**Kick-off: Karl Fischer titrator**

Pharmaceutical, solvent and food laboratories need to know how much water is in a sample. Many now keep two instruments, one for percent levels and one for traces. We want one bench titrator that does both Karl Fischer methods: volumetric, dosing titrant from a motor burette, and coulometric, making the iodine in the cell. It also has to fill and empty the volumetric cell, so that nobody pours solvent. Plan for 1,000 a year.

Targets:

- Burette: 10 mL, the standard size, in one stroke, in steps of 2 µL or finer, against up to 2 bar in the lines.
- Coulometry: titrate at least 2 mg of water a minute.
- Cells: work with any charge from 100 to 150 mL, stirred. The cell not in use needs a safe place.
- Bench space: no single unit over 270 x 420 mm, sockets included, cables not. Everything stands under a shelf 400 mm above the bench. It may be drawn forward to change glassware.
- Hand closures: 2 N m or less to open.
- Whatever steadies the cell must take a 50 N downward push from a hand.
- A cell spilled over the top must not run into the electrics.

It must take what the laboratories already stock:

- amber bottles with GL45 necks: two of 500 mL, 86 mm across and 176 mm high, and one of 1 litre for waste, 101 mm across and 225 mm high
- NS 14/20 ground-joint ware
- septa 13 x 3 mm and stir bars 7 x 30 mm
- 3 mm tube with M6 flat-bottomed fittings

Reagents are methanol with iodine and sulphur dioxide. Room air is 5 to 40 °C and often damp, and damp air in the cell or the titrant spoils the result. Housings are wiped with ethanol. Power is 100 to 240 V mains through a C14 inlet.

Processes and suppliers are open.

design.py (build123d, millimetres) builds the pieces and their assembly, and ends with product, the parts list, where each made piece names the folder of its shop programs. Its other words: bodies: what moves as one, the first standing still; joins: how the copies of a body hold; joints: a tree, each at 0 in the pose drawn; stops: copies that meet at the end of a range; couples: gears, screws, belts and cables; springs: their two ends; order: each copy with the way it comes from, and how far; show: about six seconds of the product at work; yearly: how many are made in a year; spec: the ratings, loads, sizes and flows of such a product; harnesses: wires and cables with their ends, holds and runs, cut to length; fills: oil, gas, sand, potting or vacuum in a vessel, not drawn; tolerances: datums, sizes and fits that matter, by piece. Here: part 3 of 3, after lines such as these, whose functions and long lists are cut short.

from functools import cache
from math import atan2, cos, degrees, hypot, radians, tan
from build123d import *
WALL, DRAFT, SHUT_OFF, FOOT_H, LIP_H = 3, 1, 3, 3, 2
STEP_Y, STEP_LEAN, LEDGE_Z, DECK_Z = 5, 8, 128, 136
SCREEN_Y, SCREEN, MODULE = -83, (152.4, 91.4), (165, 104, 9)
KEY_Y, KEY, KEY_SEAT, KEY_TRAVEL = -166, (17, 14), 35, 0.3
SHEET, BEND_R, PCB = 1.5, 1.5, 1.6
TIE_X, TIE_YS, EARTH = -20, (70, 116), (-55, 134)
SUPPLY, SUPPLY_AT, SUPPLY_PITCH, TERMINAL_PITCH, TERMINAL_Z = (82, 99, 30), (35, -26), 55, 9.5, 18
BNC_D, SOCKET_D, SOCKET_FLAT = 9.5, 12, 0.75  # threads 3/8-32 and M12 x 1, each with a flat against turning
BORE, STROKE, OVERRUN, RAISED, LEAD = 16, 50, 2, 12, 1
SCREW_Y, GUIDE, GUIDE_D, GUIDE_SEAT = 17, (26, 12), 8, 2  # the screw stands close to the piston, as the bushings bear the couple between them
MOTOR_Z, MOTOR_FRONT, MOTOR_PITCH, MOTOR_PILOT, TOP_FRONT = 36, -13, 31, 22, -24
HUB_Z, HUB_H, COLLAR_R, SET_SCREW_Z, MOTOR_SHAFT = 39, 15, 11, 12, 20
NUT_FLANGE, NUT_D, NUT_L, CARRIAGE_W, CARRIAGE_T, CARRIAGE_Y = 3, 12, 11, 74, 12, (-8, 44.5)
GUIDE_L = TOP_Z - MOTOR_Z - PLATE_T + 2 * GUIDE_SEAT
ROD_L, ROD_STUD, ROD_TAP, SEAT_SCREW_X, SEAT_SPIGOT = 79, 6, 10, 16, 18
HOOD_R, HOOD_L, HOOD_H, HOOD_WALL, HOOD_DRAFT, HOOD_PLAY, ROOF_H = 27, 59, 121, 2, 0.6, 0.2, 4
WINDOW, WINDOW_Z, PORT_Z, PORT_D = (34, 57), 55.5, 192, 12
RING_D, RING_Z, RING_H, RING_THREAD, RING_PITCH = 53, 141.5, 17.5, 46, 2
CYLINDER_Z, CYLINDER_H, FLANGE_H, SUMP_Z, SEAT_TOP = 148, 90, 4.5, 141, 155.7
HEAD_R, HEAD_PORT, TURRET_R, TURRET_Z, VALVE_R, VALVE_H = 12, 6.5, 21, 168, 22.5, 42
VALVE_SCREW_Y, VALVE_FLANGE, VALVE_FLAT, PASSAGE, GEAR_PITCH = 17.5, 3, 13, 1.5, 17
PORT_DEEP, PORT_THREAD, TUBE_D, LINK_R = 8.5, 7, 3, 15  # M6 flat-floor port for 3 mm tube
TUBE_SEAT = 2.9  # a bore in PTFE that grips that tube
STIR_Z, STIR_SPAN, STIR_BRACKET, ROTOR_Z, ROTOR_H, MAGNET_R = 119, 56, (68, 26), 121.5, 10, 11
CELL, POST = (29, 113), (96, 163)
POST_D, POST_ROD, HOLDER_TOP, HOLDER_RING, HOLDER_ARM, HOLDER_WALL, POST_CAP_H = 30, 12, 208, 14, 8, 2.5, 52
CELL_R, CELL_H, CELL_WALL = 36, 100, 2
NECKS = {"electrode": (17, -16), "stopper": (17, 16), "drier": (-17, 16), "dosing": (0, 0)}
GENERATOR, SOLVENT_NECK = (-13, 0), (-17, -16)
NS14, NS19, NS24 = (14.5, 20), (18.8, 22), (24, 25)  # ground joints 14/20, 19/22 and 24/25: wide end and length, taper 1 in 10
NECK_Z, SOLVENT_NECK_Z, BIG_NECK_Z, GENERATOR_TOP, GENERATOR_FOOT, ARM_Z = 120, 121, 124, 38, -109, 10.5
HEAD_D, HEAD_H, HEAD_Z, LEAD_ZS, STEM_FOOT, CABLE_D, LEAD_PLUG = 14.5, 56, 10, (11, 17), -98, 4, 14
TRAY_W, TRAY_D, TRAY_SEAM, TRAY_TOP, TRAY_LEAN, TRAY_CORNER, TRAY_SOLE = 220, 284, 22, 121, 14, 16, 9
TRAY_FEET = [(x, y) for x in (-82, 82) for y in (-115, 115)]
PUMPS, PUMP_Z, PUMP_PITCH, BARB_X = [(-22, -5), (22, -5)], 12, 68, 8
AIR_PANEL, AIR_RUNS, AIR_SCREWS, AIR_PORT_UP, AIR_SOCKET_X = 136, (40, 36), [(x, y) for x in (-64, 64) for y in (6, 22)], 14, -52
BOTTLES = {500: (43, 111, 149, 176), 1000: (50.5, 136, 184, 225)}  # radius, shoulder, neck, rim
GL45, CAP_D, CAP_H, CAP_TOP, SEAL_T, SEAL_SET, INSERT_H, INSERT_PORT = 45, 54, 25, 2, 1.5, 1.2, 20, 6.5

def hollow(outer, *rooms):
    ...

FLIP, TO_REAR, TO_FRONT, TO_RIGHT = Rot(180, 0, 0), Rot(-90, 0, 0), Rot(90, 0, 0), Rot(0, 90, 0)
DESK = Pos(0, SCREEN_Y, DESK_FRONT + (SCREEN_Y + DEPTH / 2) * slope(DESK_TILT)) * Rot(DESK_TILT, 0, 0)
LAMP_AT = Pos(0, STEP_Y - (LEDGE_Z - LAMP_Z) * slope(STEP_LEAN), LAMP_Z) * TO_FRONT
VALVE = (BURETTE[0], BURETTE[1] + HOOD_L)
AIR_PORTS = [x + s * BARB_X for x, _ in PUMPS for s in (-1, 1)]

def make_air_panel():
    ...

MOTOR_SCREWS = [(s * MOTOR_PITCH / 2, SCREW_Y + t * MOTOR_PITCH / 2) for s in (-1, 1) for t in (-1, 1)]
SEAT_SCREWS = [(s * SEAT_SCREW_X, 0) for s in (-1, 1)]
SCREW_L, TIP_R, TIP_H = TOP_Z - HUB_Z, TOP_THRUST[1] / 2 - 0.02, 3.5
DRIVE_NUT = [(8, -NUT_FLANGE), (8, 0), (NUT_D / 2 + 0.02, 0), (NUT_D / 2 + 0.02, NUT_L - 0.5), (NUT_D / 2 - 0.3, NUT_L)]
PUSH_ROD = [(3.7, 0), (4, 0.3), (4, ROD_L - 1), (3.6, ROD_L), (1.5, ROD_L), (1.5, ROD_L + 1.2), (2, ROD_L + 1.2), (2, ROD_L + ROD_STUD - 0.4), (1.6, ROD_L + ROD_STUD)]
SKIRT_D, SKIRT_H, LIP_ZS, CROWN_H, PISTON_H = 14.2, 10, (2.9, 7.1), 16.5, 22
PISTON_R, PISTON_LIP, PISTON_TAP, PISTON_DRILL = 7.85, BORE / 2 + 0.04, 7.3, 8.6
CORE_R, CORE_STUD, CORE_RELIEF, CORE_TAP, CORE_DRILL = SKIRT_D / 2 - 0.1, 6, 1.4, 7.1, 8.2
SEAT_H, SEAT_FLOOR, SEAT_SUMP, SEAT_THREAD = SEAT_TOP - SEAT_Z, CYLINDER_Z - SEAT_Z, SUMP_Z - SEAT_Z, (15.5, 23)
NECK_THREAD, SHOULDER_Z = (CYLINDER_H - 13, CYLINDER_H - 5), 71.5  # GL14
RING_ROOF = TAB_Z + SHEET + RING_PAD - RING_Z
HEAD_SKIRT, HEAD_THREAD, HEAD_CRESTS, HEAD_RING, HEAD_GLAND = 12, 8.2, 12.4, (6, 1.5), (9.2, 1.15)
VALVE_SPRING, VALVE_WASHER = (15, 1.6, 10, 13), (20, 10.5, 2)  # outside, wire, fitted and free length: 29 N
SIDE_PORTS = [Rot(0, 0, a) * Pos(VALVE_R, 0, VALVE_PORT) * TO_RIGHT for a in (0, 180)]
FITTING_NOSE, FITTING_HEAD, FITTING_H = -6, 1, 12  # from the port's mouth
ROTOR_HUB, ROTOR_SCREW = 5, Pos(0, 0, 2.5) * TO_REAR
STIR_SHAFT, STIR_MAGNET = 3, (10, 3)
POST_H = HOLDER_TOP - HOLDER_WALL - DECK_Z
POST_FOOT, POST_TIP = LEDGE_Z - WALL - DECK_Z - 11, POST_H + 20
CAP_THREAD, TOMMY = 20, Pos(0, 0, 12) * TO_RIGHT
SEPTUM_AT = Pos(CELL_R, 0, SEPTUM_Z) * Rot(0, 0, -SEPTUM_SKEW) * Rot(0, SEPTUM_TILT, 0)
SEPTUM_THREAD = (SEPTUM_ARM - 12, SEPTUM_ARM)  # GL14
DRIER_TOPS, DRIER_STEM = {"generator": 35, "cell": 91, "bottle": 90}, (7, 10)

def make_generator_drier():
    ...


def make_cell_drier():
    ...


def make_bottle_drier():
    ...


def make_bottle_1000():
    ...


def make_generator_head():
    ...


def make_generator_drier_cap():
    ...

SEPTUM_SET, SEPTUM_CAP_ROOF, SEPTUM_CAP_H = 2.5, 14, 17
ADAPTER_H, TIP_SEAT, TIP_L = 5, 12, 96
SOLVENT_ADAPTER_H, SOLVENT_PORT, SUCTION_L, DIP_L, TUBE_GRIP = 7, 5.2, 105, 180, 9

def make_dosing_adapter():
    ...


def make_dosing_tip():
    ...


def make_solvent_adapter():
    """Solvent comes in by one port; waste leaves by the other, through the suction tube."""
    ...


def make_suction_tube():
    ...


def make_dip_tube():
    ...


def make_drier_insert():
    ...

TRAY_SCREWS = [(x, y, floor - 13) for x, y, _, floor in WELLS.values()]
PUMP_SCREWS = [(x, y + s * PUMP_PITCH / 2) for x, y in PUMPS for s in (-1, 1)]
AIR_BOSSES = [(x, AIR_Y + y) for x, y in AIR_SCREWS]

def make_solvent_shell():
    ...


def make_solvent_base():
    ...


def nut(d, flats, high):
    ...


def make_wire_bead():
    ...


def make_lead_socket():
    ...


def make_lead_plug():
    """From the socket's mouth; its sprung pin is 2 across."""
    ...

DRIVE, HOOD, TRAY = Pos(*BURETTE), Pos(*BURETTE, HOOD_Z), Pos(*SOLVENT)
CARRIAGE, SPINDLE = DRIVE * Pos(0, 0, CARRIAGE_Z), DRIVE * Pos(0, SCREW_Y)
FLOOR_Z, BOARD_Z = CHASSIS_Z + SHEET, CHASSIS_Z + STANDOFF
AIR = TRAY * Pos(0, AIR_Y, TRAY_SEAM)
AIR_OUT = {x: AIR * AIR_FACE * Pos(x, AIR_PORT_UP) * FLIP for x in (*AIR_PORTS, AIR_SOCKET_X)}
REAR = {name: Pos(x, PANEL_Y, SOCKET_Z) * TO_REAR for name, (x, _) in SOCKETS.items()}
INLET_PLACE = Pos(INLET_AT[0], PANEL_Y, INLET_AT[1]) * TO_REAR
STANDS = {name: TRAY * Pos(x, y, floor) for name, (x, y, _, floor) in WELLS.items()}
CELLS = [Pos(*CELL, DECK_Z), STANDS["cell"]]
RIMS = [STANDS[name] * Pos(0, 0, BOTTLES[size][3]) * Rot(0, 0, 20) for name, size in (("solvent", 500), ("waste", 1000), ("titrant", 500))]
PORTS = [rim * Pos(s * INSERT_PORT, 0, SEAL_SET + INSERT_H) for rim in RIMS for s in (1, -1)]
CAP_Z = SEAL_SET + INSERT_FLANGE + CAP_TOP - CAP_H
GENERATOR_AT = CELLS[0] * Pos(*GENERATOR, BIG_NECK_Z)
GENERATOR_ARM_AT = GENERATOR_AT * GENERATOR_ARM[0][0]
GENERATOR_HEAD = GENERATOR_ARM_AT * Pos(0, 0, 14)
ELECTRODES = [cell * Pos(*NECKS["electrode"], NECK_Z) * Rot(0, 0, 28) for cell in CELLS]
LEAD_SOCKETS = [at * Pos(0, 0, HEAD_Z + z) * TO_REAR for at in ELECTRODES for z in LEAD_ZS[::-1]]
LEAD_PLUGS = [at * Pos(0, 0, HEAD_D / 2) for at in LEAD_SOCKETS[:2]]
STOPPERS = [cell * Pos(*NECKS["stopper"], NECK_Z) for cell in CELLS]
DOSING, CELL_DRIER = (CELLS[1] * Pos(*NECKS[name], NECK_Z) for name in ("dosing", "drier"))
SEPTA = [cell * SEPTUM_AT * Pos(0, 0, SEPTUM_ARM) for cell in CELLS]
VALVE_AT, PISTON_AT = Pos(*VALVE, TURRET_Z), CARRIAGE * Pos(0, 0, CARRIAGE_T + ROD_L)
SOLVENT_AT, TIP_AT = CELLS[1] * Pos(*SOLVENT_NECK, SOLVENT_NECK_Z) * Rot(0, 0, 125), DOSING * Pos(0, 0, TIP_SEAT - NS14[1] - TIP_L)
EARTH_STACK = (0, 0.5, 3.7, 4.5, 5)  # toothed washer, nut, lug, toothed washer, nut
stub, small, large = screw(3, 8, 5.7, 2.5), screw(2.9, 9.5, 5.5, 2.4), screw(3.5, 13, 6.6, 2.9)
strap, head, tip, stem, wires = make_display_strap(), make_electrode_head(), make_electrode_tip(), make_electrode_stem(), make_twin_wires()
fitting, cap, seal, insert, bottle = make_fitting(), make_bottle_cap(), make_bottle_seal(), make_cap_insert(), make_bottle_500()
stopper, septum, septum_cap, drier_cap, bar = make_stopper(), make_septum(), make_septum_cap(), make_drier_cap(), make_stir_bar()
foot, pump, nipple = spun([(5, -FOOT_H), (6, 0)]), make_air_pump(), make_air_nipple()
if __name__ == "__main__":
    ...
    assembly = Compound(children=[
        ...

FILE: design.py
        GENERATOR_HEAD * make_generator_head(),  # Generator head-1
        GENERATOR_AT * Pos(0, 0, GENERATOR_TOP) * make_generator_drier(),  # Generator drier-1
        GENERATOR_AT * Pos(0, 0, GENERATOR_TOP + DRIER_TOPS["generator"]) * make_generator_drier_cap(),  # Generator drier cap-1
        *[at * stem for at in ELECTRODES],  # Electrode stem
        *[at * wires for at in ELECTRODES],  # Twin wires
        *[at * make_wire_bead() for at in ELECTRODES],  # Wire bead
        *[at * make_lead_socket() for at in LEAD_SOCKETS],  # Lead socket
        *[at * make_lead_plug() for at in LEAD_PLUGS],  # Lead plug
        *[at * Pos(0, 0, HEAD_Z) * head for at in ELECTRODES],  # Electrode head
        *[at * Pos(0, 0, HEAD_Z + HEAD_H) * tip for at in ELECTRODES],  # Electrode tip
        *[at * stopper for at in STOPPERS],  # Stopper
        *[at * septum for at in SEPTA],  # Septum
        *[at * Pos(0, 0, SEPTUM_SET - SEPTUM_CAP_ROOF) * septum_cap for at in SEPTA],  # Septum cap
        DOSING * make_dosing_adapter(),  # Dosing adapter-1
        TIP_AT * make_dosing_tip(),  # Dosing tip-1
        TIP_AT * hollow([(1.5, -4), (2.5, -2), (2.5, 5)], [(0.5, -4), (0.5, 0), (TUBE_SEAT / 2, 0), (TUBE_SEAT / 2, 5)]),  # Tip valve-1
        SOLVENT_AT * make_solvent_adapter(),  # Solvent adapter-1
        SOLVENT_AT * Pos(SOLVENT_PORT, 0, TUBE_GRIP - NS19[1] - SUCTION_L) * make_suction_tube(),  # Suction tube-1
        CELL_DRIER * make_cell_drier(),  # Cell drier-1
        *[PORTS[k] * make_bottle_drier() for k in (1, 5)],  # Bottle drier
        *[at * Pos(0, 0, DRIER_TOPS[kind]) * drier_cap for at, kind in ((CELL_DRIER, "cell"), (PORTS[1], "bottle"), (PORTS[5], "bottle"))],  # Drier cap
        TRAY * make_solvent_base(),  # Solvent base-1
        TRAY * make_solvent_shell(),  # Solvent shell-1
        *[TRAY * Pos(x, y, FOOT_H) * foot for x, y in TRAY_FEET],  # Foot
        *[TRAY * Pos(x, y, z - 2.5) * FLIP * large for x, y, z in TRAY_SCREWS],  # Solvent screw
        *[TRAY * Pos(x, y, PUMP_Z) * pump for x, y in PUMPS],  # Air pump
        *[TRAY * Pos(x, y, PUMP_Z + 2.5) * small for x, y in PUMP_SCREWS],  # Pump screw
        AIR * make_air_panel(),  # Air panel-1
        *[TRAY * Pos(x, y, TRAY_SEAM + SHEET) * small for x, y in AIR_BOSSES],  # Air panel screw
        *[AIR_OUT[x] * nipple for x in AIR_PORTS],  # Air nipple
        *[AIR_OUT[x] * Pos(0, 0, -SHEET) * FLIP * nut(6, 10, 3.2) for x in AIR_PORTS],  # Nipple nut
        *[STANDS[name] * bottle for name in ("solvent", "titrant")],  # Bottle 500
        STANDS["waste"] * make_bottle_1000(),  # Bottle 1000-1
        *[rim * seal for rim in RIMS],  # Bottle seal
        RIMS[1] * Pos(0, 0, SEAL_SET) * insert,  # Cap insert-1
        *[rim * Pos(0, 0, SEAL_SET) * make_drier_insert() for rim in RIMS[::2]],  # Drier insert
        *[PORTS[k] * Pos(0, 0, TUBE_GRIP - INSERT_H - DIP_L) * make_dip_tube() for k in (0, 4)],  # Dip tube
        PORTS[2] * Pos(0, 0, -INSERT_H) * hollow([(6, -60), (6, -25), (TUBE_D / 2, -22), (TUBE_D / 2, TUBE_GRIP)], [(5, -60), (5, -26), (1, -23), (1, TUBE_GRIP)]),  # Float valve-1
        *[rim * Pos(0, 0, CAP_Z) * cap for rim in RIMS],  # Bottle cap
    ])


def made(material, finish, *names, **more):
    return {name: {"folder": name.lower().replace(" ", "_"), "material": material, "finish": finish, **more} for name in names}


def bought(what, *names, **more):
    return {name: {"bought": what, **more} for name in names}


def sealed(what, metal, glass, grams):
    return bought(what, metal, finish="steel", material="platinum", grams=grams) | bought(what, glass, finish="clear", material=GLASS_33)


def thread(male, d, pitch, z0, z1, at=Location()):
    return {"male": male, "d": d, "pitch": pitch, "from": point(at, z=z0), "to": point(at, z=z1)}


def m6_port(at):
    return thread(False, 6, 1, 0, -PORT_THREAD, at)


def point(at, x=0, y=0, z=0):
    return [round(v, 3) for v in (at * Pos(x, y, z)).position]


def way(at, x=0, y=0, z=1):
    return [round(v, 4) for v in (at * Pos(x, y, z)).position - at.position]


def all_of(name, count, first=1):
    return [f"{name}-{k}" for k in range(first, first + count)]


WHITE, GREY, BLUE, ORANGE = "#f1f1f1 plastic", "#dededf plastic", "#0a45b4 plastic", "#f56a14 plastic"
GLASS_33, STAINLESS, ALUMINIUM = "borosilicate glass 3.3", "stainless steel 304", "aluminium 6061-T6"
FOR_STAINLESS = {"finish": "stainless steel", "material": "hardened stainless steel 420"}  # clinch parts are harder than their sheet
THREADS = {
    "Lead screw": [thread(True, 8, LEAD, HUB_H + 2, SCREW_L), thread(False, 3, 0.5, 2.5, COLLAR_R, Pos(0, 0, SET_SCREW_Z) * TO_RIGHT)],
    "Stirrer rotor": [thread(False, 3, 0.5, STIR_SHAFT / 2, ROTOR_HUB, ROTOR_SCREW)],
    "Drive nut": [thread(False, 8, LEAD, -NUT_FLANGE, NUT_L)],
    "Push rod": [thread(True, 4, 0.7, *(c[1] for c in PUSH_ROD[-3::2])), thread(False, 4, 0.7, 0, ROD_TAP)],
    "Piston core": [thread(False, 4, 0.7, 0, CORE_TAP), thread(True, 5, 0.8, SKIRT_H + CORE_RELIEF, SKIRT_H + CORE_STUD)],
    "Piston": [thread(False, 5, 0.8, SKIRT_H, SKIRT_H + PISTON_TAP)],
    "Cylinder seat": [thread(True, RING_THREAD, RING_PITCH, *SEAT_THREAD)] + [thread(False, 4, 0.7, 0, 11.5, Pos(x, y)) for x, y in SEAT_SCREWS],
    "Lock ring": [thread(False, RING_THREAD, RING_PITCH, 0, RING_ROOF - 1)],
    "Cylinder": [thread(True, 14, 2.5, *NECK_THREAD)],
    "Cylinder head": [thread(False, 14, 2.5, -HEAD_SKIRT, HEAD_THREAD - HEAD_SKIRT), m6_port(Pos(0, HEAD_R, HEAD_PORT) * TO_REAR)],
    "Valve body": [m6_port(at) for at in (Pos(0, 0, VALVE_H), *SIDE_PORTS)],
    "Fitting": [thread(True, 6, 1, FITTING_NOSE, FITTING_HEAD)],
    "Post rod": [thread(True, 8, 1.25, POST_FOOT, -8), thread(True, 8, 1.25, POST_H - 1.5, POST_TIP)],
    "Post cap": [thread(False, 8, 1.25, 0.5, CAP_THREAD)],
    "Septum cap": [thread(False, 14, 2.5, 0, SEPTUM_CAP_ROOF - SEPTUM_SET)],
    "Dosing adapter": [m6_port(Pos(0, 0, ADAPTER_H))],
    "Solvent adapter": [m6_port(Pos(s * SOLVENT_PORT, 0, SOLVENT_ADAPTER_H)) for s in (1, -1)],
    "Bottle cap": [thread(False, GL45, 4, 0, -CAP_Z - 1)],
    "Cap insert": [m6_port(Pos(s * INSERT_PORT, 0, INSERT_H)) for s in (1, -1)],
    "Drier insert": [m6_port(Pos(INSERT_PORT, 0, INSERT_H))],
    **{f"{kind} vessel": [thread(True, 14, 2.5, *SEPTUM_THREAD, SEPTUM_AT)] for kind in ("Coulometric", "Volumetric")},
    **{f"Bottle {size}": [thread(True, GL45, 4, rim - 20, rim - 1)] for size, (*_, rim) in BOTTLES.items()},
}
CAN_THREADS = [thread(False, 3, 0.5, 0, -5.5, Pos(s * GEAR_PITCH / 2, 0)) for s in (-1, 1)]

PIECES = {
    **made("ABS V0", BLUE, "Base", "Solvent base"),
    **made("ABS V0", WHITE, "Shell", "Solvent shell"),
    **made("ABS V0", GREY, "Deck"),
    **made("ABS", GREY, "Burette cover", "Cover lid", "Valve tower", "Post sleeve", "Post cap", "Electrode head", "Generator head"),
    **made("PBT-GF30", GREY, "Cell holder"),
    **made("ABS", ORANGE, "Power key", "Electrode tip"),
    **made("PC", ORANGE, "Light guide"),
    **made("PC", "#3c3d3f plastic", "Window"),
    **made("acetal (POM)", ORANGE, "Lock ring"),
    **made("PP", BLUE, "Bottle cap"),
    **made("PP", WHITE, "Septum cap"),
    **made("TPE", WHITE, "Drier cap", "Generator drier cap"),
    **made("acetal (POM)", "#c9c9c9 plastic", "Fitting"),
    **made("PTFE", WHITE, "Piston", "Cylinder head", "Valve body", "Dosing adapter", "Solvent adapter", "Cap insert", "Drier insert"),
    **made("PCTFE", WHITE, "Valve plug"),
    **made("acetal (POM)", "black plastic", "Cylinder seat"),
    **made("FEP", WHITE, "Dosing tip", "Suction tube", "Dip tube"),
    **made("FEP", WHITE, "Link tube", flexible=True, tube=TUBE_D),
    **made("silicone", WHITE, "Septum", "Bottle seal", "Flange washer"),
    **made("rubber EPDM", "black rubber", "Seat apron", "Key membrane"),
    **made(STAINLESS, "stainless steel", "Chassis", "Display strap", "Stirrer bracket", "Air panel", "Tab washer", "Valve spring"),
    **made("stainless steel 303", "stainless steel", "Lead screw", "Push rod", "Piston core"),
    **made("hardened stainless steel 17-4 PH", "stainless steel", "Post rod"),
    **made("free-cutting steel 11SMnPb30", "zinc steel", "Stirrer rotor"),
    **made("phosphor bronze", "bronze", "Drive nut"),
    **made(ALUMINIUM, "aluminium", "Motor plate", "Top plate", "Carriage"),
    **made("FR4", "green plastic", "Main board", "Key board", "Limit board"),
    **made("soda-lime glass", "clear", "Cover glass"),
    **made(GLASS_33, "clear", "Cylinder", "Coulometric vessel", "Volumetric vessel", "Generator body", "Electrode stem", "Stopper", "Generator drier", "Cell drier", "Bottle drier"),
    **made("amber glass", "#54250c gloss", "Bottle 500", "Bottle 1000"),
    **bought("FOOT 12x3", "Foot"),
    **bought("TAPPING 2.9x9.5", "Key board screw", "Deck screw", "Valve screw", "Bracket screw", "Pump screw", "Air panel screw"),
    **bought("TAPPING 3x8", "Strap screw", "Chassis screw"),
    **bought("TAPPING 3.5x13", "Case screw", "Tower screw", "Solvent screw"),
    **bought("ISO7045 M3x6", "Board screw", "Supply screw", "Limit screw", "Stirrer screw"),
    **bought("ISO7045 M3x10", "Inlet screw", "Stepper screw"),
    **bought("ISO7380 M4x10", "Guide screw"),
    **bought("ISO4762 M4x8", "Drive screw"),
    **bought("ISO4762 M4x20", "Rod screw"),
    **bought("ISO10642 M4x16", "Seat screw"),
    **bought("ISO10642 M3x8", "Valve motor screw"),
    **bought("ISO4026 M3x8", "Set screw"),  # this and the rotor screw go in with thread lock
    **bought("ISO4026 M3x4", "Rotor screw"),
    **bought("STANDOFF M3x10", "Standoff", **FOR_STAINLESS),
    **bought("STUD M4x12", "Earth stud", **FOR_STAINLESS),
    **bought("CLINCH M3", "Clinch nut", **FOR_STAINLESS),
    **bought("ISO4032 M4", "Earth nut"),
    **bought("toothed lock washer DIN 6798 A 4.3", "Earth washer", finish="stainless steel", material="stainless spring steel 301"),
    **bought("ISO7089 M10", "Valve washer", finish="stainless steel", material=STAINLESS),
    **bought("ORING 11x2", "Piston ring", material="rubber EPDM"),
    **bought("ORING 11x2", "Stem ring", material="FFKM"),
    **bought("ORING 6x1.5", "Head ring", material="FFKM"),
    **bought("rod lip seal 8 x 14 x 4", "Rod seal", finish="black rubber", material="rubber EPDM"),
    **bought("ISO4032 M8", "Post nut"),
    **bought("ISO7089 M8", "Post washer"),
    **bought("panel nut 3/8-32", "Input nut", finish="nickel", material="brass", threads=[thread(False, BNC_D, 0.8, 0, 2.4)]),
    **bought("ISO4035 M12x1", "Socket nut"),
    **bought("ISO4035 M6", "Nipple nut"),
    **bought("MAGNET 5x3", "Limit magnet"),
    **bought("MAGNET 10x3", "Stirrer magnet"),
    **bought("LED 3", "Status lamp"),
    **bought("7-inch serial touch display module 24 V 3 W", "Display", finish="#2f74b8 plastic", grams=230),
    **bought("double-sided acrylic foam tape 12 x 0.5", "Glass tape", finish=WHITE, material="acrylic foam", grams=3),
    **bought("TO-220 heat sink 42 x 25 x 51, 5.3 K/W, with clip and solder pins", "Heat sink", finish="black anodised aluminium", material=ALUMINIUM),
    **bought("tactile switch 6 x 6 x 5, 2.5 N", "Key switch", "Key switch stem", finish="black plastic"),
    **bought("enclosed power supply 100-240 V to 24 V 50 W", "Power supply", finish="aluminium", grams=230,
             threads=[thread(False, 3, 0.5, 0, 5, Pos(0, s * SUPPLY_PITCH / 2)) for s in (-1, 1)]),
    **bought("mains inlet C14 with switch and 5 x 20 fuse 4 A", "Mains inlet", finish="black plastic", grams=30),
    **bought("insulated BNC panel socket", "Input socket", finish="nickel", grams=9, threads=[thread(True, BNC_D, 0.8, 0, -12)]),
    **bought("push-pull panel socket size 1, 2 pins", "Generator socket", finish="nickel", grams=12, threads=[thread(True, SOCKET_D, 1, 0, -12)]),
    **bought("M12 panel socket, 5 pins", "Pump socket", finish="nickel", grams=14, threads=[thread(True, SOCKET_D, 1, 0, -12)]),
    **bought("NEMA 17 stepper motor 24 V 1 A 0.2 N m", "Stepper", finish="blackened steel", grams=190,
             threads=[thread(False, 3, 0.5, 0, -5, Pos(x, y - SCREW_Y)) for x, y in MOTOR_SCREWS]),
    **bought("NEMA 17 stepper motor 24 V 1 A 0.2 N m", "Stepper shaft", finish="steel"),
    **bought("geared stepper motor 25 mm with index sensor, 24 V 0.3 A 0.4 N m", "Valve motor", finish="steel", grams=70, threads=CAN_THREADS),
    **bought("geared stepper motor 25 mm with index sensor, 24 V 0.3 A 0.4 N m", "Valve motor shaft", finish="steel"),
    **bought("brushless motor 25 mm with driver, 24 V 2 W 1500 rpm", "Stirrer motor", finish="steel", grams=45, threads=CAN_THREADS),
    **bought("brushless motor 25 mm with driver, 24 V 2 W 1500 rpm", "Stirrer shaft", finish="steel"),
    **bought("hardened ground shaft 8 x 85, ends tapped M4", "Guide rod", finish="chrome", material="hardened shaft steel",
             threads=[thread(False, 4, 0.7, 0, 10), thread(False, 4, 0.7, GUIDE_L, GUIDE_L - 10)]),
    **bought("linear ball bearing LM8UU, 8 x 15 x 24", "Guide bush", finish="steel", material="hardened bearing steel", grams=16),
    **bought("needle thrust bearing AXK 1226 with its two washers", "Thrust race", "Thrust bearing", finish="steel", material="hardened bearing steel"),
    **bought("thrust ball bearing F5-12M", "Top race", "Top bearing", finish="steel", material="hardened bearing steel"),
    **bought("disc spring DIN 2093 C 12.5", "Disc spring", finish="blackened steel", material="spring steel"),
    **bought("float shut-off valve with 3 mm stem, against overflow", "Float valve", finish=WHITE, material="PTFE"),
    **bought("anti-diffusion valve for 3 mm tube", "Tip valve", finish=WHITE, material="ETFE"),
    **bought("diaphragm air pump 24 V 3 W, 2 L/min, with 0.2 bar relief valve", "Air pump", finish="black plastic", grams=70),
    **bought("bulkhead hose nipple M6 for 3 mm bore", "Air nipple", finish="stainless steel", material="stainless steel 316", threads=[thread(True, 6, 1, 0, -7)]),
    **bought("flangeless ferrule with lock ring for 3 mm tube", "Ferrule", finish=WHITE, material="ETFE"),
    **bought("2 mm lead socket", "Lead socket", finish="nickel", material="brass"),
    **bought("2 mm lead plug", "Lead plug", finish=WHITE, material="brass", grams=1),
    **sealed("twin platinum wires on foil seals in a borosilicate bead", "Twin wires", "Wire bead", 1),
    **sealed("two platinum wires on foil seals in a borosilicate bead", "Lead-through", "Lead bead", 0.5),
    **sealed("platinum gauze anode and cathode on a borosilicate frit", "Platinum gauze", "Frit", 5),
    **bought("PTFE stir bar magnet 7 x 30", "Stir bar", finish=WHITE, material="PTFE", grams=4),
}
for name, threads in THREADS.items():
    PIECES[name]["threads"] = threads

UP, DOWN, FRONT, BACK = [0, 0, 1], [0, 0, -1], [0, -1, 0], [0, 1, 0]
SPARE_CELL = ["Volumetric vessel-1", "Stir bar-2", "Electrode stem-2", "Twin wires-2", "Electrode head-2", "Electrode tip-2", "Septum-2", "Septum cap-2",
              "Wire bead-2", *all_of("Lead socket", 2, 3), "Dosing adapter-1", "Dosing tip-1", "Tip valve-1", "Solvent adapter-1", "Suction tube-1", "Cell drier-1", "Drier cap-1",
              *[f"{name}-{k}" for name in ("Ferrule", "Fitting") for k in (3, 9, 10)]]
BODIES = {
    "frame": ["Base-1"],
    "spindle": ["Lead screw-1", "Stepper shaft-1", "Set screw-1", "Thrust bearing-1", "Top bearing-1"],
    "carriage": ["Carriage-1", *all_of("Guide bush", 2), "Drive nut-1", "Limit magnet-1", "Push rod-1", "Rod screw-1", "Piston core-1", *all_of("Piston ring", 2), "Piston-1"],
    "plug": ["Valve plug-1", "Stem ring-1", "Valve washer-1", "Valve motor shaft-1"],
    "rotor": ["Stirrer rotor-1", "Rotor screw-1", "Stirrer shaft-1", *all_of("Stirrer magnet", 2)],
    "bar": ["Stir bar-1"],
    "key": ["Power key-1", "Key switch stem-1"],
    "hood": ["Burette cover-1", "Cover lid-1", "Window-1"],
    "lock ring": ["Lock ring-1"],
    "septum cap": ["Septum cap-1"],
    "spare cell": SPARE_CELL,
    "stopper": ["Stopper-2"],
    "bottle": ["Bottle 500-1", "Bottle seal-1", "Drier insert-1", "Dip tube-1", "Ferrule-4", "Bottle drier-1", "Drier cap-2"],
    "bottle cap": ["Bottle cap-1"],
    "fitting": ["Fitting-4"],
}

JOINS = [
    *[[foot, "Base-1" if k < 4 else "Solvent base-1", "glue"] for k, foot in enumerate(all_of("Foot", 8))],
    *[[a + "-1", b + "-1", "glue"] for a, b in (
        ("Glass tape", "Shell"), ("Cover glass", "Glass tape"), ("Display", "Cover glass"), ("Light guide", "Shell"), ("Status lamp", "Light guide"), ("Limit magnet", "Carriage"),
        ("Window", "Burette cover"), ("Cover lid", "Burette cover"), ("Generator head", "Generator body"))],
    *[[f"{a}-{k}", f"{b}-{k}", "glue"] for k in (1, 2) for a, b in (("Electrode head", "Electrode stem"), ("Electrode tip", "Electrode head"))],
    *[[f"Lead socket-{k}", f"{part}-{(k + 1) // 2}", how] for k in (1, 2, 3, 4) for part, how in (("Electrode head", "glue"), ("Twin wires", "solder"))],
    # Beads and frit are fused in at the lamp, and the seals flame-annealed
    *[[f"Wire bead-{k}", f"Electrode stem-{k}", "weld"] for k in (1, 2)],
    *[[part, "Generator body-1", "weld"] for part in ("Frit-1", "Lead bead-1")],
    ["Lead-through-1", "Platinum gauze-1", "weld"],
    *[[magnet, "Stirrer rotor-1", "glue"] for magnet in all_of("Stirrer magnet", 2)],
    *[[part, "Chassis-1", "press"] for part in (*all_of("Standoff", 4), *all_of("Clinch nut", 2), "Earth stud-1")],
    *[[bush, "Carriage-1", "glue"] for bush in all_of("Guide bush", 2)],  # retaining compound
    *[[a, b, "press"] for a, b in (
        ("Drive nut-1", "Carriage-1"), ("Drier cap-1", "Cell drier-1"), ("Drier cap-2", "Bottle drier-1"), ("Drier cap-3", "Bottle drier-2"), ("Generator drier cap-1", "Generator drier-1"),
        ("Bottle drier-1", "Drier insert-1"), ("Bottle drier-2", "Drier insert-2"), ("Dosing tip-1", "Dosing adapter-1"), ("Tip valve-1", "Dosing tip-1"), ("Suction tube-1", "Solvent adapter-1"),
        ("Dip tube-1", "Drier insert-1"), ("Dip tube-2", "Drier insert-2"), ("Float valve-1", "Cap insert-1"), ("Rod seal-1", "Cylinder seat-1"), ("Seat apron-1", "Cylinder seat-1"), ("Key membrane-1", "Shell-1"),
        ("Lead plug-1", "Lead socket-1"), ("Lead plug-2", "Lead socket-2"))],
    *[["Link tube-1", ferrule, "crimp"] for ferrule in all_of("Ferrule", 2)],  # closed on the tube by tightening the fitting
    *[[a, b, "rests"] for a, b in (
        ("Coulometric vessel-1", "Deck-1"), ("Generator drier-1", "Generator body-1"), ("Bottle 500-2", "Solvent shell-1"), ("Bottle 1000-1", "Solvent shell-1"))],
    *[[part, "Coulometric vessel-1", "rests"] for part in ("Generator body-1", "Electrode stem-1", "Stopper-1")],
    *[[part, "Volumetric vessel-1", "rests"] for part in ("Electrode stem-2", "Dosing adapter-1", "Solvent adapter-1", "Cell drier-1", "Stir bar-2")],
    ["Key switch-1", "Key board-1", "solder"], ["Heat sink-1", "Main board-1", "solder"], ["Power key-1", "Key switch stem-1", "rests"],
]


def joint(name, kind, moves, at, on="frame", **more):
    return {"name": name, "type": kind, "on": on, "moves": moves, "at": point(at), "axis": way(at), **more}


JOINTS = [
    joint("drive", "hinge", "spindle", SPINDLE * Pos(0, 0, HUB_Z)),
    joint("piston", "slide", "carriage", CARRIAGE, range=[-RAISED, STROKE + 2 * OVERRUN - RAISED]),
    joint("valve", "hinge", "plug", Pos(*VALVE, PORT_Z)),
    joint("stir", "hinge", "rotor", Pos(*CELL, ROTOR_Z)),
    joint("bar", "hinge", "bar", CELLS[0] * Pos(0, 0, CELL_WALL), lifts_off=True),  # it has no pin: the rotor's magnets centre it and drag it round
    # The switch's own dome returns the key, which also has 0.6 of free lift above it
    joint("key", "slide", "key", Pos(0, KEY_Y, KEY_SEAT), range=[-KEY_TRAVEL, 0], holds_by=["Key switch stem-1", "Key switch-1"]),
    joint("cover", "slide", "hood", HOOD, range=[0, 125], loose=True),
    joint("lock", "screw", "lock ring", DRIVE * Pos(0, 0, RING_Z), range=[0, 1980], pitch=RING_PITCH, comes_out=True, after={"cover": 125}),
    # One of each kind has a joint; the other caps, fittings, bottles, cells and ground joints come apart alike
    joint("septum", "screw", "septum cap", SEPTA[0], range=[0, 1700], pitch=2.5, comes_out=True),
    joint("cell", "slide", "spare cell", CELLS[1], range=[0, 60], loose=True),
    joint("stopper", "slide", "stopper", STOPPERS[1], "spare cell", range=[0, 25], loose=True),
    joint("bottle", "slide", "bottle", STANDS["solvent"], range=[0, 80], loose=True),
    joint("cap", "screw", "bottle cap", RIMS[0], "bottle", range=[0, 1800], pitch=4, comes_out=True),
    joint("fitting", "screw", "fitting", PORTS[0], "bottle", range=[0, 2250], pitch=1, comes_out=True),
]


def put(parts, side=None, travel=40, **more):
    """One step: a copy, a list of copies, or the first of a piece's name."""
    parts = [parts if parts[0] == "@" or parts[-1].isdigit() else parts + "-1"] if isinstance(parts, str) else parts
    return {"put": parts, **({"from": side, "travel": travel} if side else {}), **more}


def group(name, *steps):
    return {"group": name, "steps": list(steps)}


def electrode(k):
    return group(f"electrode {k}", put(f"Electrode stem-{k}"), put([f"Twin wires-{k}", f"Wire bead-{k}"], DOWN, 140), put(f"Electrode head-{k}", UP),
                 put(all_of("Lead socket", 2, 2 * k - 1), way(LEAD_SOCKETS[0]), 10), put(f"Electrode tip-{k}", UP))


def septum_steps(k):
    return put(f"Septum-{k}", way(SEPTUM_AT), 10), put(f"Septum cap-{k}", way(SEPTUM_AT), 20)


def stir_bar(k, neck):
    """Slid in upright through a neck, it falls flat."""
    end = -11.5
    return put(f"Stir bar-{k}", turn={"at": point(CELLS[k - 1], end, 0, CELL_WALL + 3.5), "axis": FRONT, "angle": 90}, path=[[neck[0] - end, neck[1], 2], [0, 0, 130]])


def fitted(side, *numbers):
    return [put([f"{name}-{n}" for n in numbers], side, 15) for name in ("Ferrule", "Fitting")]


def capped(k, bottle, insert, tube, *fittings):
    return group(f"bottle {k}", put(bottle), put(f"Bottle seal-{k}", UP), group(f"insert {k}", put(insert), put(tube, DOWN)), put(f"@insert {k}", UP, DIP_L),
                 put(f"Bottle cap-{k}", UP, 50), *fitted(UP, *fittings))


AIR_WAY, AIR_IN = way(AIR_OUT[AIR_SOCKET_X]), way(AIR_OUT[AIR_SOCKET_X], z=-1)
ORDER = [
    put("Base"), put(all_of("Foot", 4), DOWN),
    group("main board", put("Main board"), put("Heat sink", UP)),
    group("chassis", put("Chassis"), put([*all_of("Standoff", 4), "Earth stud-1"], DOWN), put(all_of("Clinch nut", 2), FRONT, 10),
          put("Earth washer", UP), put("Earth nut", UP), put("Power supply", UP), put(all_of("Supply screw", 2), DOWN),
          put("@main board", path=[[0, -7, 0], [0, 0, 80]]), put(all_of("Board screw", 4), UP, 80),
          put(["Mains inlet-1", *all_of("Input socket", 2), "Generator socket-1", "Pump socket-1"], BACK), put(all_of("Inlet screw", 2), BACK),
          put([*all_of("Input nut", 2), *all_of("Socket nut", 2)], FRONT, 20), put("Earth washer-2", UP, 15), put("Earth nut-2", UP, 15)),
    put("@chassis", UP, 100), put(all_of("Chassis screw", 4), UP, 80),
    group("carriage", put("Carriage"), put(all_of("Guide bush", 2), UP), put("Drive nut", DOWN), put("Limit magnet", BACK), put("Push rod", UP), put("Rod screw", DOWN)),
    group("seat", put("Top plate"), put("Cylinder seat", UP), put(all_of("Seat screw", 2), DOWN), put("Rod seal", UP)),
    group("piston", put("Piston core"), put(all_of("Piston ring", 2), in_place="opened"), put("Piston", UP)),
    group("drive", put("Motor plate"), put(["Stepper-1", "Stepper shaft-1"], DOWN), put(all_of("Stepper screw", 4), UP), put(["Thrust race-1", "Thrust bearing-1"], UP),
          put("Lead screw", UP), put("Set screw", [1, 0, 0]), put(all_of("Guide rod", 2), UP), put(all_of("Guide screw", 2), DOWN),
          put("@carriage", UP, 70), put(["Top bearing-1", "Top race-1"], UP), put("Disc spring", UP), put("@seat", UP, 60), put(all_of("Guide screw", 2, 3), UP),
          put("@piston", UP), put("Limit board", BACK, 20), put(all_of("Limit screw", 2), BACK, 15)),
    put("@drive", UP, 100), put(all_of("Drive screw", 4), DOWN, 50),
    group("stirrer", put("Stirrer bracket"), put(["Stirrer motor-1", "Stirrer shaft-1"], DOWN), put(all_of("Stirrer screw", 2), UP),
          put("Stirrer rotor", UP), put("Rotor screw", BACK), put(all_of("Stirrer magnet", 2), UP)),
    group("plug", put("Valve plug"), put("Stem ring", in_place="opened")), group("valve", put("Valve body"), put("@plug", DOWN)),
    group("deck", put("Deck"), put(["Valve motor-1", "Valve motor shaft-1"], DOWN, 70), put(all_of("Valve motor screw", 2), UP), put("Valve spring", UP), put("Valve washer", UP),
          put("@valve", UP), put(all_of("Valve screw", 2), UP), put("Valve tower", UP, 90), put(all_of("Tower screw", 2), DOWN), *fitted([-1, 0, 0], 8),
          put("@stirrer", DOWN), put(all_of("Bracket screw", 2), DOWN)),
    group("key board", put("Key board"), put(["Key switch-1", "Key switch stem-1"], UP)),
    group("top", put("Shell"), put("Glass tape", UP), put("Cover glass", UP), put("Display", DOWN, 80), put(all_of("Display strap", 2), DOWN, 80), put(all_of("Strap screw", 4), DOWN),
          put("Power key", DOWN), put("Key membrane", DOWN), put("@key board", DOWN), put(all_of("Key board screw", 2), DOWN), put("Light guide", BACK, 20), put("Status lamp", BACK, 20),
          put("@deck", UP, 60), put(all_of("Deck screw", 4), DOWN), put("Post rod", UP), put("Post washer", DOWN), put("Post nut", DOWN),
          put("Post sleeve", UP, 100), put("Cell holder", UP), put("Post cap", UP)),
    put("@top", UP, 170), put(all_of("Case screw", 6), DOWN, 100),
    put("Seat apron", in_place="opened"), put("Cylinder", UP), put("Flange washer", UP, 100), put("Tab washer", UP, 100), put("Lock ring", UP, 110),
    put("Head ring", UP), put("Cylinder head", UP),
    *fitted(BACK, 1), *fitted(UP, 2), put("Link tube", in_place="threaded"),  # the tube goes in before its fittings are tightened
    group("hood", put("Burette cover"), put("Window", BACK, 15), put("Cover lid", UP)),
    put("@hood", UP, 125),
    electrode(1),
    group("generator", put("Generator body"), put(["Platinum gauze-1", "Frit-1"], DOWN, 130), put(["Lead-through-1", "Lead bead-1"], BACK), put("Generator head", BACK),
          put("Generator drier", UP), put("Generator drier cap", UP)),
    group("coulometric cell", put("Coulometric vessel"), stir_bar(1, GENERATOR), put("@generator", UP, 120), put("@electrode 1", UP, 120), put("Stopper-1", UP), *septum_steps(1)),
    put("@coulometric cell", UP, 90), put(all_of("Lead plug", 2), way(LEAD_PLUGS[0]), 10),
    group("air panel", put("Air panel"), put([*all_of("Air nipple", 4), "Pump socket-2"], AIR_WAY), put([*all_of("Nipple nut", 4), "Socket nut-3"], AIR_IN, 18)),
    group("solvent base", put("Solvent base"), put(all_of("Foot", 4, 5), DOWN), put(all_of("Air pump", 2), UP), put(all_of("Pump screw", 4), UP),
          put("@air panel", UP), put(all_of("Air panel screw", 4), UP), put("Solvent shell", UP, 100), put(all_of("Solvent screw", 4), DOWN, 100)),
    put("@solvent base", [-1, 0, 0]),
    capped(1, "Bottle 500-1", "Drier insert-1", "Dip tube-1", 4), capped(2, "Bottle 1000-1", "Cap insert-1", "Float valve-1", 5, 6),
    capped(3, "Bottle 500-2", "Drier insert-2", "Dip tube-2", 7),
    *[put(f"@bottle {k}", UP, 80) for k in (1, 2, 3)], put(all_of("Bottle drier", 2), UP), put(all_of("Drier cap", 2, 2), UP),
    electrode(2),
    group("dosing", put("Dosing adapter"), put("Dosing tip", DOWN), put("Tip valve", DOWN), *fitted(UP, 3)),
    group("solvent", put("Solvent adapter"), put("Suction tube", DOWN), *fitted(UP, 9, 10)),
    group("volumetric cell", put("Volumetric vessel"), stir_bar(2, NECKS["dosing"]), put("@electrode 2", UP, 120), put("@dosing", UP, 120), put("@solvent", UP, 125),
          put("Cell drier", UP), put("Drier cap-1", UP), put("Stopper-2", UP), *septum_steps(2)),
    put("@volumetric cell", UP, 60),
]


def board_end(ref, board="Main board-1"):
    return {"board": board, "ref": ref}


def end(on, by, at, **more):
    """The wires leave along the Z of at, and stand in a row along its X."""
    return {"on": on, "by": by, "at": point(at), "out": way(at), "row": way(at, 1, 0, 0), **more}


def lead(name, after, ref, far, nets, size, amps, run, holds={}, **cover):
    """Pin for pin from a plug on the main board."""
    wires = [[net, f"board.{k}", f"far.{k}", f"{size} {colour}", amps] for k, (net, colour) in enumerate(zip(nets.split(), COLOURS), 1)]
    return {"name": name, "after": after, "ends": {"board": board_end(ref), "far": far}, "holds": holds, "runs": [{"via": ["board", *run, "far"], **cover}], "wires": wires}


def cable(name, after, kind, d, amps, a, b, run, holds={}):
    return {"name": name, "after": after, "ends": {"a": a, "b": b}, "holds": holds, "runs": [["a", *run, "b"]],
            "cables": [{"kind": kind, "d": d, "from": "a", "to": "b", "amps": amps}]}


def terminals(*places):
    """Forks under the screws of the supply's barrier strip."""
    pins = {str(k): [SUPPLY_AT[0] + TERMINAL_PITCH * n, SUPPLY_AT[1] + SUPPLY[1] / 2 - 6, FLOOR_Z + TERMINAL_Z] for k, n in enumerate(places, 1)}
    return {"on": "Power supply-1", "by": "fork", "at": [sum(v) / len(v) for v in zip(*pins.values())], "out": BACK, "row": UP, "pins": pins}


def tape(on, at, along):
    return {"by": "tape", "on": on, "at": at, "along": along}


COLOURS = ("red", "black", "blue", "yellow", "green", "white", "orange")
INSIDE, OUTSIDE = Pos(0, 0, -12) * FLIP, Pos(0, 0, 12)
BEFORE_TOP, LAST = "Drive screw-4", "@volumetric cell"
PUMP_LEADS = [TRAY * Pos(x, y - 28, PUMP_Z + 15.5) * TO_FRONT for x, y in PUMPS]
HARNESSES = [
    # Inside and between the two housings
    {"name": "Mains", "after": "Socket nut-2",
     "ends": {"inlet": end("Mains inlet-1", "spade 4.8", INLET_PLACE * Pos(0, 0, -22) * FLIP, pitch=10),
              "earth": {"on": "Earth stud-1", "by": "ring M4", "at": [*EARTH, FLOOR_Z + EARTH_STACK[2]], "out": [-1, 0, 0], "row": UP},
              "supply": terminals(-3, -2, -1)},
     "holds": {f"tie {k}": {"tie": "Chassis-1", "at": [TIE_X, y, FLOOR_Z + 3.2], "along": FRONT} for k, y in enumerate(TIE_YS, 1)},
     "runs": [{"via": ["inlet", 70, [-45, 134, 40], [-24, 132, 26], "tie 2", 47, "tie 1", 75, [-16, 44, 18], [12, 44, 28], "supply"], "cover": "sleeve"},
              ["inlet", 75, [-62, 138, 42], [-76, 134, 32], [-76, 128, 18], "earth"]],
     "wires": [["L", "inlet.1", "supply.1", "0.75 mm2 brown", 0.5], ["N", "inlet.2", "supply.2", "0.75 mm2 blue", 0.5],
               ["PE", "inlet.3", "earth.1", "0.75 mm2 green-yellow"], ["PE", "inlet.3", "supply.3", "0.75 mm2 green-yellow"]]},
    lead("24 V", "Socket nut-2", "J1", terminals(1, 0), "VIN GND", "AWG20", 2, [88, [6, 60, 50], [44, 48, 38]]),
    lead("Pump socket", "Socket nut-2", "J10", end("Pump socket-1", "solder", REAR["pumps"] * INSIDE, pitch=2.5), "+24V FILL DRAIN", "AWG24", 0.25, [46, [-4, 152, 50]]),
    lead("Generator socket", "Socket nut-2", "J11", end("Generator socket-1", "solder", REAR["generator"] * INSIDE, pitch=2.5), "ANODE CATHODE", "AWG24", 0.4, [46, [20, 148, 50]]),
    {"name": "Input sockets", "after": "Socket nut-2",
     "ends": {"board": board_end("J12"), **{k: end(f"Input socket-{n}", "solder", REAR[f"input {k}"] * INSIDE, pitch=3) for n, k in enumerate("ab", 1)}},
     "runs": [["board", 58, [72, 154, 52], "a"], ["board", 78, [68, 152, 46], [42, 152, 52], "b"]],
     "wires": [["FGND", "board.1", "a.1", "AWG26 black"], ["WIRE_A", "board.2", "a.2", "AWG26 white"], ["FGND", "board.3", "b.1", "AWG26 black"], ["WIRE_B", "board.4", "b.2", "AWG26 yellow"]]},
    lead("Burette motor", BEFORE_TOP, "J8", end("Stepper-1", "lead", SPINDLE * Pos(21, 0, MOTOR_Z - 10) * Rot(0, 0, 90) * TO_FRONT, pitch=1.5),
         "M1_1B M1_1A M1_2A M1_2B", "AWG26", 1, [62, [-10, 100, 45], [-24, 94, 32]]),
    lead("Limits", BEFORE_TOP, "J7", board_end("J1", "Limit board-1"), "+3V3 FULL EMPTY GND", "AWG26", 0.01, [112, [-14, 146, 66], [-56, 142, 83]]),
    # The five leads to the top have service loops: it lifts clear of the drive, and is plugged in from there
    lead("Valve motor", "Deck screw-4", "J9", end("Valve motor-1", "lead", Pos(*VALVE, TURRET_Z - WALL - 32) * FLIP, pitch=1.5),
         "M2_1B M2_1A M2_2A M2_2B INDEX GND +3V3", "AWG26", 0.3, [270, [0, 128, 62], [4, 84, 72], [4, 62, 96], [8, 100, 112], [10, 150, 112], "tape", 75, [-52, 150, 116], [-63, 130, 122]],
         {"tape": tape("Shell-1", [-20, 162, LEDGE_Z - WALL - 2.2], [-1, 0, 0])}, cover="ties"),
    lead("Stirrer", BEFORE_TOP, "J6", end("Stirrer motor-1", "lead", Pos(*CELL, STIR_Z - SHEET - 30) * FLIP, pitch=1.5),
         "+24V STIR GND", "AWG26", 0.1, [230, [90, 74, 58], [92, 110, 88], [70, 108, 100], [66, 76, 84], [40, 84, 62], [30, 108, 68]]),
    lead("Display", BEFORE_TOP, "J3", end("Display-1", "JST XH 4", DESK * Pos(40, MODULE[1] / 2, -WALL - MODULE[2] / 2) * TO_REAR),
         "+24V SCREEN_TX SCREEN_RX GND", "AWG24", 0.13, [280, [49, 62, 62], [20, 48, 80], [-6, 30, 70], [10, 24, 100], [52, 36, 96], [48, 16, 66]], cover="ties"),
    lead("Lamp", "Status lamp-1", "J5", end("Status lamp-1", "solder", LAMP_AT * Pos(0, 0, -15) * FLIP, pitch=2.5), "LAMP LAMP_K", "AWG26", 0.01,
         [270, [78, 62, 58], [100, 70, 76], [104, 110, 100], [100, 80, 116], [84, 40, 116], "tape", 55, [8, 32, 116]], {"tape": tape("Shell-1", [42, 30, LEDGE_Z - WALL - 1.2], [-1, 0, 0])}),
    lead("Key", BEFORE_TOP, "J4", board_end("J1", "Key board-1"), "+3V3 KEY GND", "AWG26", 0.01, [88, [68, 56, 48], "tape 1", 67, "tape 2", 190, [76, -100, 24], [70, -140, 16], [20, -112, 16]],
         {f"tape {k}": tape("Power supply-1", [70, y, FLOOR_Z + SUPPLY[2] + 1.2], FRONT) for k, y in ((1, 0), (2, -66))}),
    {"name": "Pumps", "after": "Air panel screw-4",
     "ends": {"socket": end("Pump socket-2", "solder", AIR_OUT[AIR_SOCKET_X] * INSIDE, pitch=2.5),
              **{pump: end(f"Air pump-{k}", "solder", at, pitch=14) for k, (pump, at) in enumerate(zip(("fill", "drain"), PUMP_LEADS), 1)}},
     "holds": {"tape 1": tape("Solvent base-1", point(TRAY, -64, 70, 8.2), FRONT), "tape 2": tape("Solvent base-1", point(TRAY, -64, -15, 8.2), FRONT)},
     "runs": [["socket", 65, "tape 1", 87, "tape 2", 75, point(TRAY, -40, -48, 18), "fill"], ["tape 2", 135, point(TRAY, -38, -50, 10), point(TRAY, 10, -60, 18), "drain"]],
     "wires": [["+24V", "socket.1", "fill.1", "AWG24 red", 0.13], ["FILL", "socket.2", "fill.2", "AWG24 black", 0.13],
               ["+24V", "socket.1", "drain.1", "AWG24 red", 0.13], ["DRAIN", "socket.3", "drain.2", "AWG24 blue", 0.13]]},
    *[cable(f"Air hose {k + 1}", "Air panel screw-4", "silicone hose 5x3", 5, 0, end(f"Air pump-{k // 2 + 1}", "fitting", TRAY * Pos(x, PUMPS[0][1] + 36, PUMP_Z + 28) * TO_REAR),
            end(f"Air nipple-{k + 1}", "fitting", AIR_OUT[x] * Pos(0, 0, -16) * FLIP), [90]) for k, x in enumerate(AIR_PORTS)],
    cable("Pump cable", LAST, "M12 cable", 4.5, 0.25, end("Pump socket-1", "M12 5", REAR["pumps"] * OUTSIDE), end("Pump socket-2", "M12 5", AIR_OUT[AIR_SOCKET_X] * OUTSIDE),
          [470, [-22, 275, 40], [-80, 295, 3], [-270, 335, 3], [-338, 325, 40]]),
    # The three cables of the coulometric cell
    cable("Generator cable", LAST, "white 2-core cable", CABLE_D, 0.4, end("Lead-through-1", "solder", GENERATOR_ARM_AT * Pos(0, 0, 25), after="Lead-through-1"),
          end("Generator socket-1", "push-pull", REAR["generator"] * OUTSIDE),
          [42, "head", 350, [16, 218, 276], [16, 255, 274], [15, 281, 244], [12, 275, 196], [6, 245, 155], [6, 240, 110], [14, 252, 70]],
          {"head": {"by": "Generator head-1", "at": point(GENERATOR_HEAD, z=HEAD_H - 1.5), "along": BACK}}),
    *[cable(f"Indicator lead {k}", LAST, "white coax", CABLE_D, 0, end(f"Lead socket-{k}", "bullet", LEAD_PLUGS[k - 1] * Pos(0, 0, LEAD_PLUG), drawn=f"Lead plug-{k}"),
            end(f"Input socket-{k}", "BNC", REAR[socket] * OUTSIDE), [380, *points]) for k, (socket, points) in enumerate((
                ("input a", ([31, 140, 283], [31, 176, 283], [33, 212, 286], [34, 250, 268], [38, 258, 200], [48, 246, 130], [56, 248, 70])),
                ("input b", ([32, 140, 276], [34, 176, 274], [38, 212, 277], [38, 244, 258], [36, 246, 196], [35, 246, 130], [35, 250, 70]))), 1)],
]


def act(name, joint, to, grip, at, hold, by, curve):
    return {"act": name, "joint": joint, "from": 0, "to": to, "grip": grip, "at": at, "hold": hold, "by": by, "curve": curve, "source": "worked"}


def unscrew(name, joint, grip, at, hold, by, torque, free):
    """From the squeezed seal to the thread's end."""
    to = next(j["range"][1] for j in JOINTS if j["name"] == joint)
    return act(name, joint, to, grip, at, hold, by, [[0, torque], [free, torque / 20], [to, torque / 40]])


def lift(joint, to, grip, at, hold, newtons):
    return act("lift", joint, to, grip, at, hold, [], [[0, newtons], [to, newtons]])


IN_CYLINDER = point(DRIVE, z=CYLINDER_Z + 66)
SPEC = {
    "volts": 230, "watts": 50, "rpm": 1500, "range_c": [5, 40], "meets": ["methanol", "ethanol"],
    "wetted": ["Cylinder-1", "Piston-1", "Cylinder head-1", "Link tube-1", "Valve body-1", "Valve plug-1", "Dosing adapter-1", "Dosing tip-1", "Coulometric vessel-1",
               "Volumetric vessel-1", "Generator body-1", "Electrode stem-1", "Twin wires-1", "Platinum gauze-1", "Stir bar-1", "Bottle 500-1", "Cap insert-1",
               "Ferrule-1", "Lead-through-1", "Stopper-1", "Septum-1", "Head ring-1", "Stem ring-1", "Tip valve-1", "Solvent adapter-1", "Suction tube-1", "Dip tube-1", "Float valve-1"],
    "mates": [["Bottle 500-1", "GL45 neck"], ["Bottle 1000-1", "GL45 neck"], ["Bottle cap-1", "GL45 cap"], ["Cylinder-1", "GL14 neck"], ["Septum cap-1", "GL14 cap"],
              ["Volumetric vessel-1", "NS 14/20 socket"], ["Stopper-1", "NS 14/20 cone"], ["Volumetric vessel-1", "NS 19/22 socket"], ["Solvent adapter-1", "NS 19/22 cone"],
              ["Valve body-1", "M6 port"], ["Fitting-1", "M6 fitting"], ["Motor plate-1", "NEMA 17"]],
    "work": [{"drive": "drive", "by": "motor", "out": "piston", "travel": LEAD, "newtons": 90, "rated": 200}],
    "loads": [{"in": "Cylinder-1", "bar": 2}, {"on": "Cell holder-1", "newtons": 50, "way": DOWN, "at": [CELL[0] + 23, CELL[1] - 31, HOLDER_TOP]}],
    "flows": [{"of": "methanol", "bar": 2, "in": [VALVE[0] - 5.5, VALVE[1], PORT_Z], "out": IN_CYLINDER, "open": {"valve": 180}, "shut": {"valve": 0}, "bore": 1.4},
              {"of": "methanol", "bar": 2, "in": IN_CYLINDER, "out": [VALVE[0] + 5.5, VALVE[1], PORT_Z], "open": {"valve": 0}, "shut": {"valve": 180}, "bore": 1.4}],
    "acts": [
        act("key press", "key", -KEY_TRAVEL, "Power key-1", [0, KEY_Y, 45.3], "Base-1", ["the switch's dome"], [[0, 0.8], [-0.2, 2.5], [-KEY_TRAVEL, 1.6]]),
        unscrew("fitting nut", "fitting", "Fitting-4", point(PORTS[0], 4.7, 0, 7), "Drier insert-1", [["Fitting-4", "Ferrule-4"]], 150, 60),
        unscrew("screw cap", "cap", "Bottle cap-1", point(RIMS[0], CAP_D / 2 - 1, 0, CAP_Z + 15), "Bottle 500-1", ["Bottle seal-1", ["Bottle cap-1", "Drier insert-1"]], 900, 30),
        lift("bottle", 80, "Bottle cap-1", point(RIMS[0], CAP_D / 2 - 1, 0, CAP_Z + 15), "Solvent base-1", 4.3),
        lift("cover", 125, "Burette cover-1", point(HOOD, HOOD_R - 1, 25, 80), "Base-1", 0.6),
        unscrew("lock ring", "lock", "Lock ring-1", point(DRIVE, RING_D / 2 - 0.3, 0, RING_Z + 9), "Base-1", ["Flange washer-1", ["Lock ring-1", "Tab washer-1"]], 1500, 75),
        lift("cell", 60, "Volumetric vessel-1", point(CELLS[1], 0, -CELL_R, 60), "Solvent base-1", 2.3),
        act("ground joint", "stopper", 25, "Stopper-2", point(STOPPERS[1], 7.5, 0, 8.5), "Volumetric vessel-1", [["Stopper-2", "Volumetric vessel-1"], "grease"], [[0, 8], [1, 0.5], [25, 0.1]]),
        unscrew("septum cap", "septum", "Septum cap-1", point(SEPTA[0], 0, 9.4, -3), "Coulometric vessel-1", [["Septum cap-1", "Septum-1"]], 150, 75),
        {"act": "inject the sample", "mate": "syringe needle", "from": 0, "to": 40, "at": point(SEPTA[0], z=SEPTUM_SET), "hold": "Base-1", "by": ["the needle pierces the septum"],
         "curve": [[0, 0], [2, 4], [3, 1.5], [40, 1.5]], "source": "worked"},
    ],
}

product = {
    "name": "Karl Fischer titrator", "yearly": 1000, "pieces": PIECES, "bodies": BODIES, "joins": JOINS, "joints": JOINTS,
    "stops": [{"joint": "piston", "at": -RAISED, "between": ["Drive nut-1", "Lead screw-1"]},
              {"joint": "piston", "at": STROKE + 2 * OVERRUN - RAISED, "between": ["Carriage-1", "Top plate-1"]},
              {"joint": "key", "at": 0, "between": ["Key switch stem-1", "Key switch-1"]},
              {"joint": "key", "at": -KEY_TRAVEL, "between": ["Key switch stem-1", "Key switch-1"]}],
    "couples": [{"follows": "piston", "drive": "drive", "ratio": -LEAD / 360, "between": ["Drive nut-1", "Lead screw-1"]}],
    "fills": [{"in": head, "of": "potting", "litres": 0.001} for head in ("Generator head-1", *all_of("Electrode head", 2))],  # grips cable and sockets
    "springs": [{"copy": "Valve spring-1", "from": ["frame", point(VALVE_AT)], "to": ["plug", point(VALVE_AT, z=VALVE_SPRING[2])]}],
    "tolerances": {name: {"features": [{"at": at, "size": band}]} for name, at, band in (
        ("Piston", [PISTON_LIP, 0, LIP_ZS[0]], "js7"), ("Cylinder", [BORE / 2, 0, STROKE / 2], "H7"), ("Drive nut", [DRIVE_NUT[2][0], 0, 6], "js6"))},
    "order": ORDER, "harnesses": HARNESSES, "spec": SPEC,
    "show": [{"move": {"key": -KEY_TRAVEL}, "seconds": 0.3}, {"move": {"key": 0}, "seconds": 0.2}, {"light": True, "seconds": 0.4},
             {"move": {"cover": 125}, "seconds": 0.8}, {"move": {"valve": 180}, "seconds": 0.5}, {"move": {"drive": 3600, "stir": 720, "bar": 720}, "seconds": 1, "steady": True},
             {"move": {"valve": 0}, "seconds": 0.5}, {"move": {"drive": -14400, "stir": 2880, "bar": 2880}, "seconds": 2.2, "steady": True}, {"move": {"cover": 0}, "seconds": 0.8}],
}
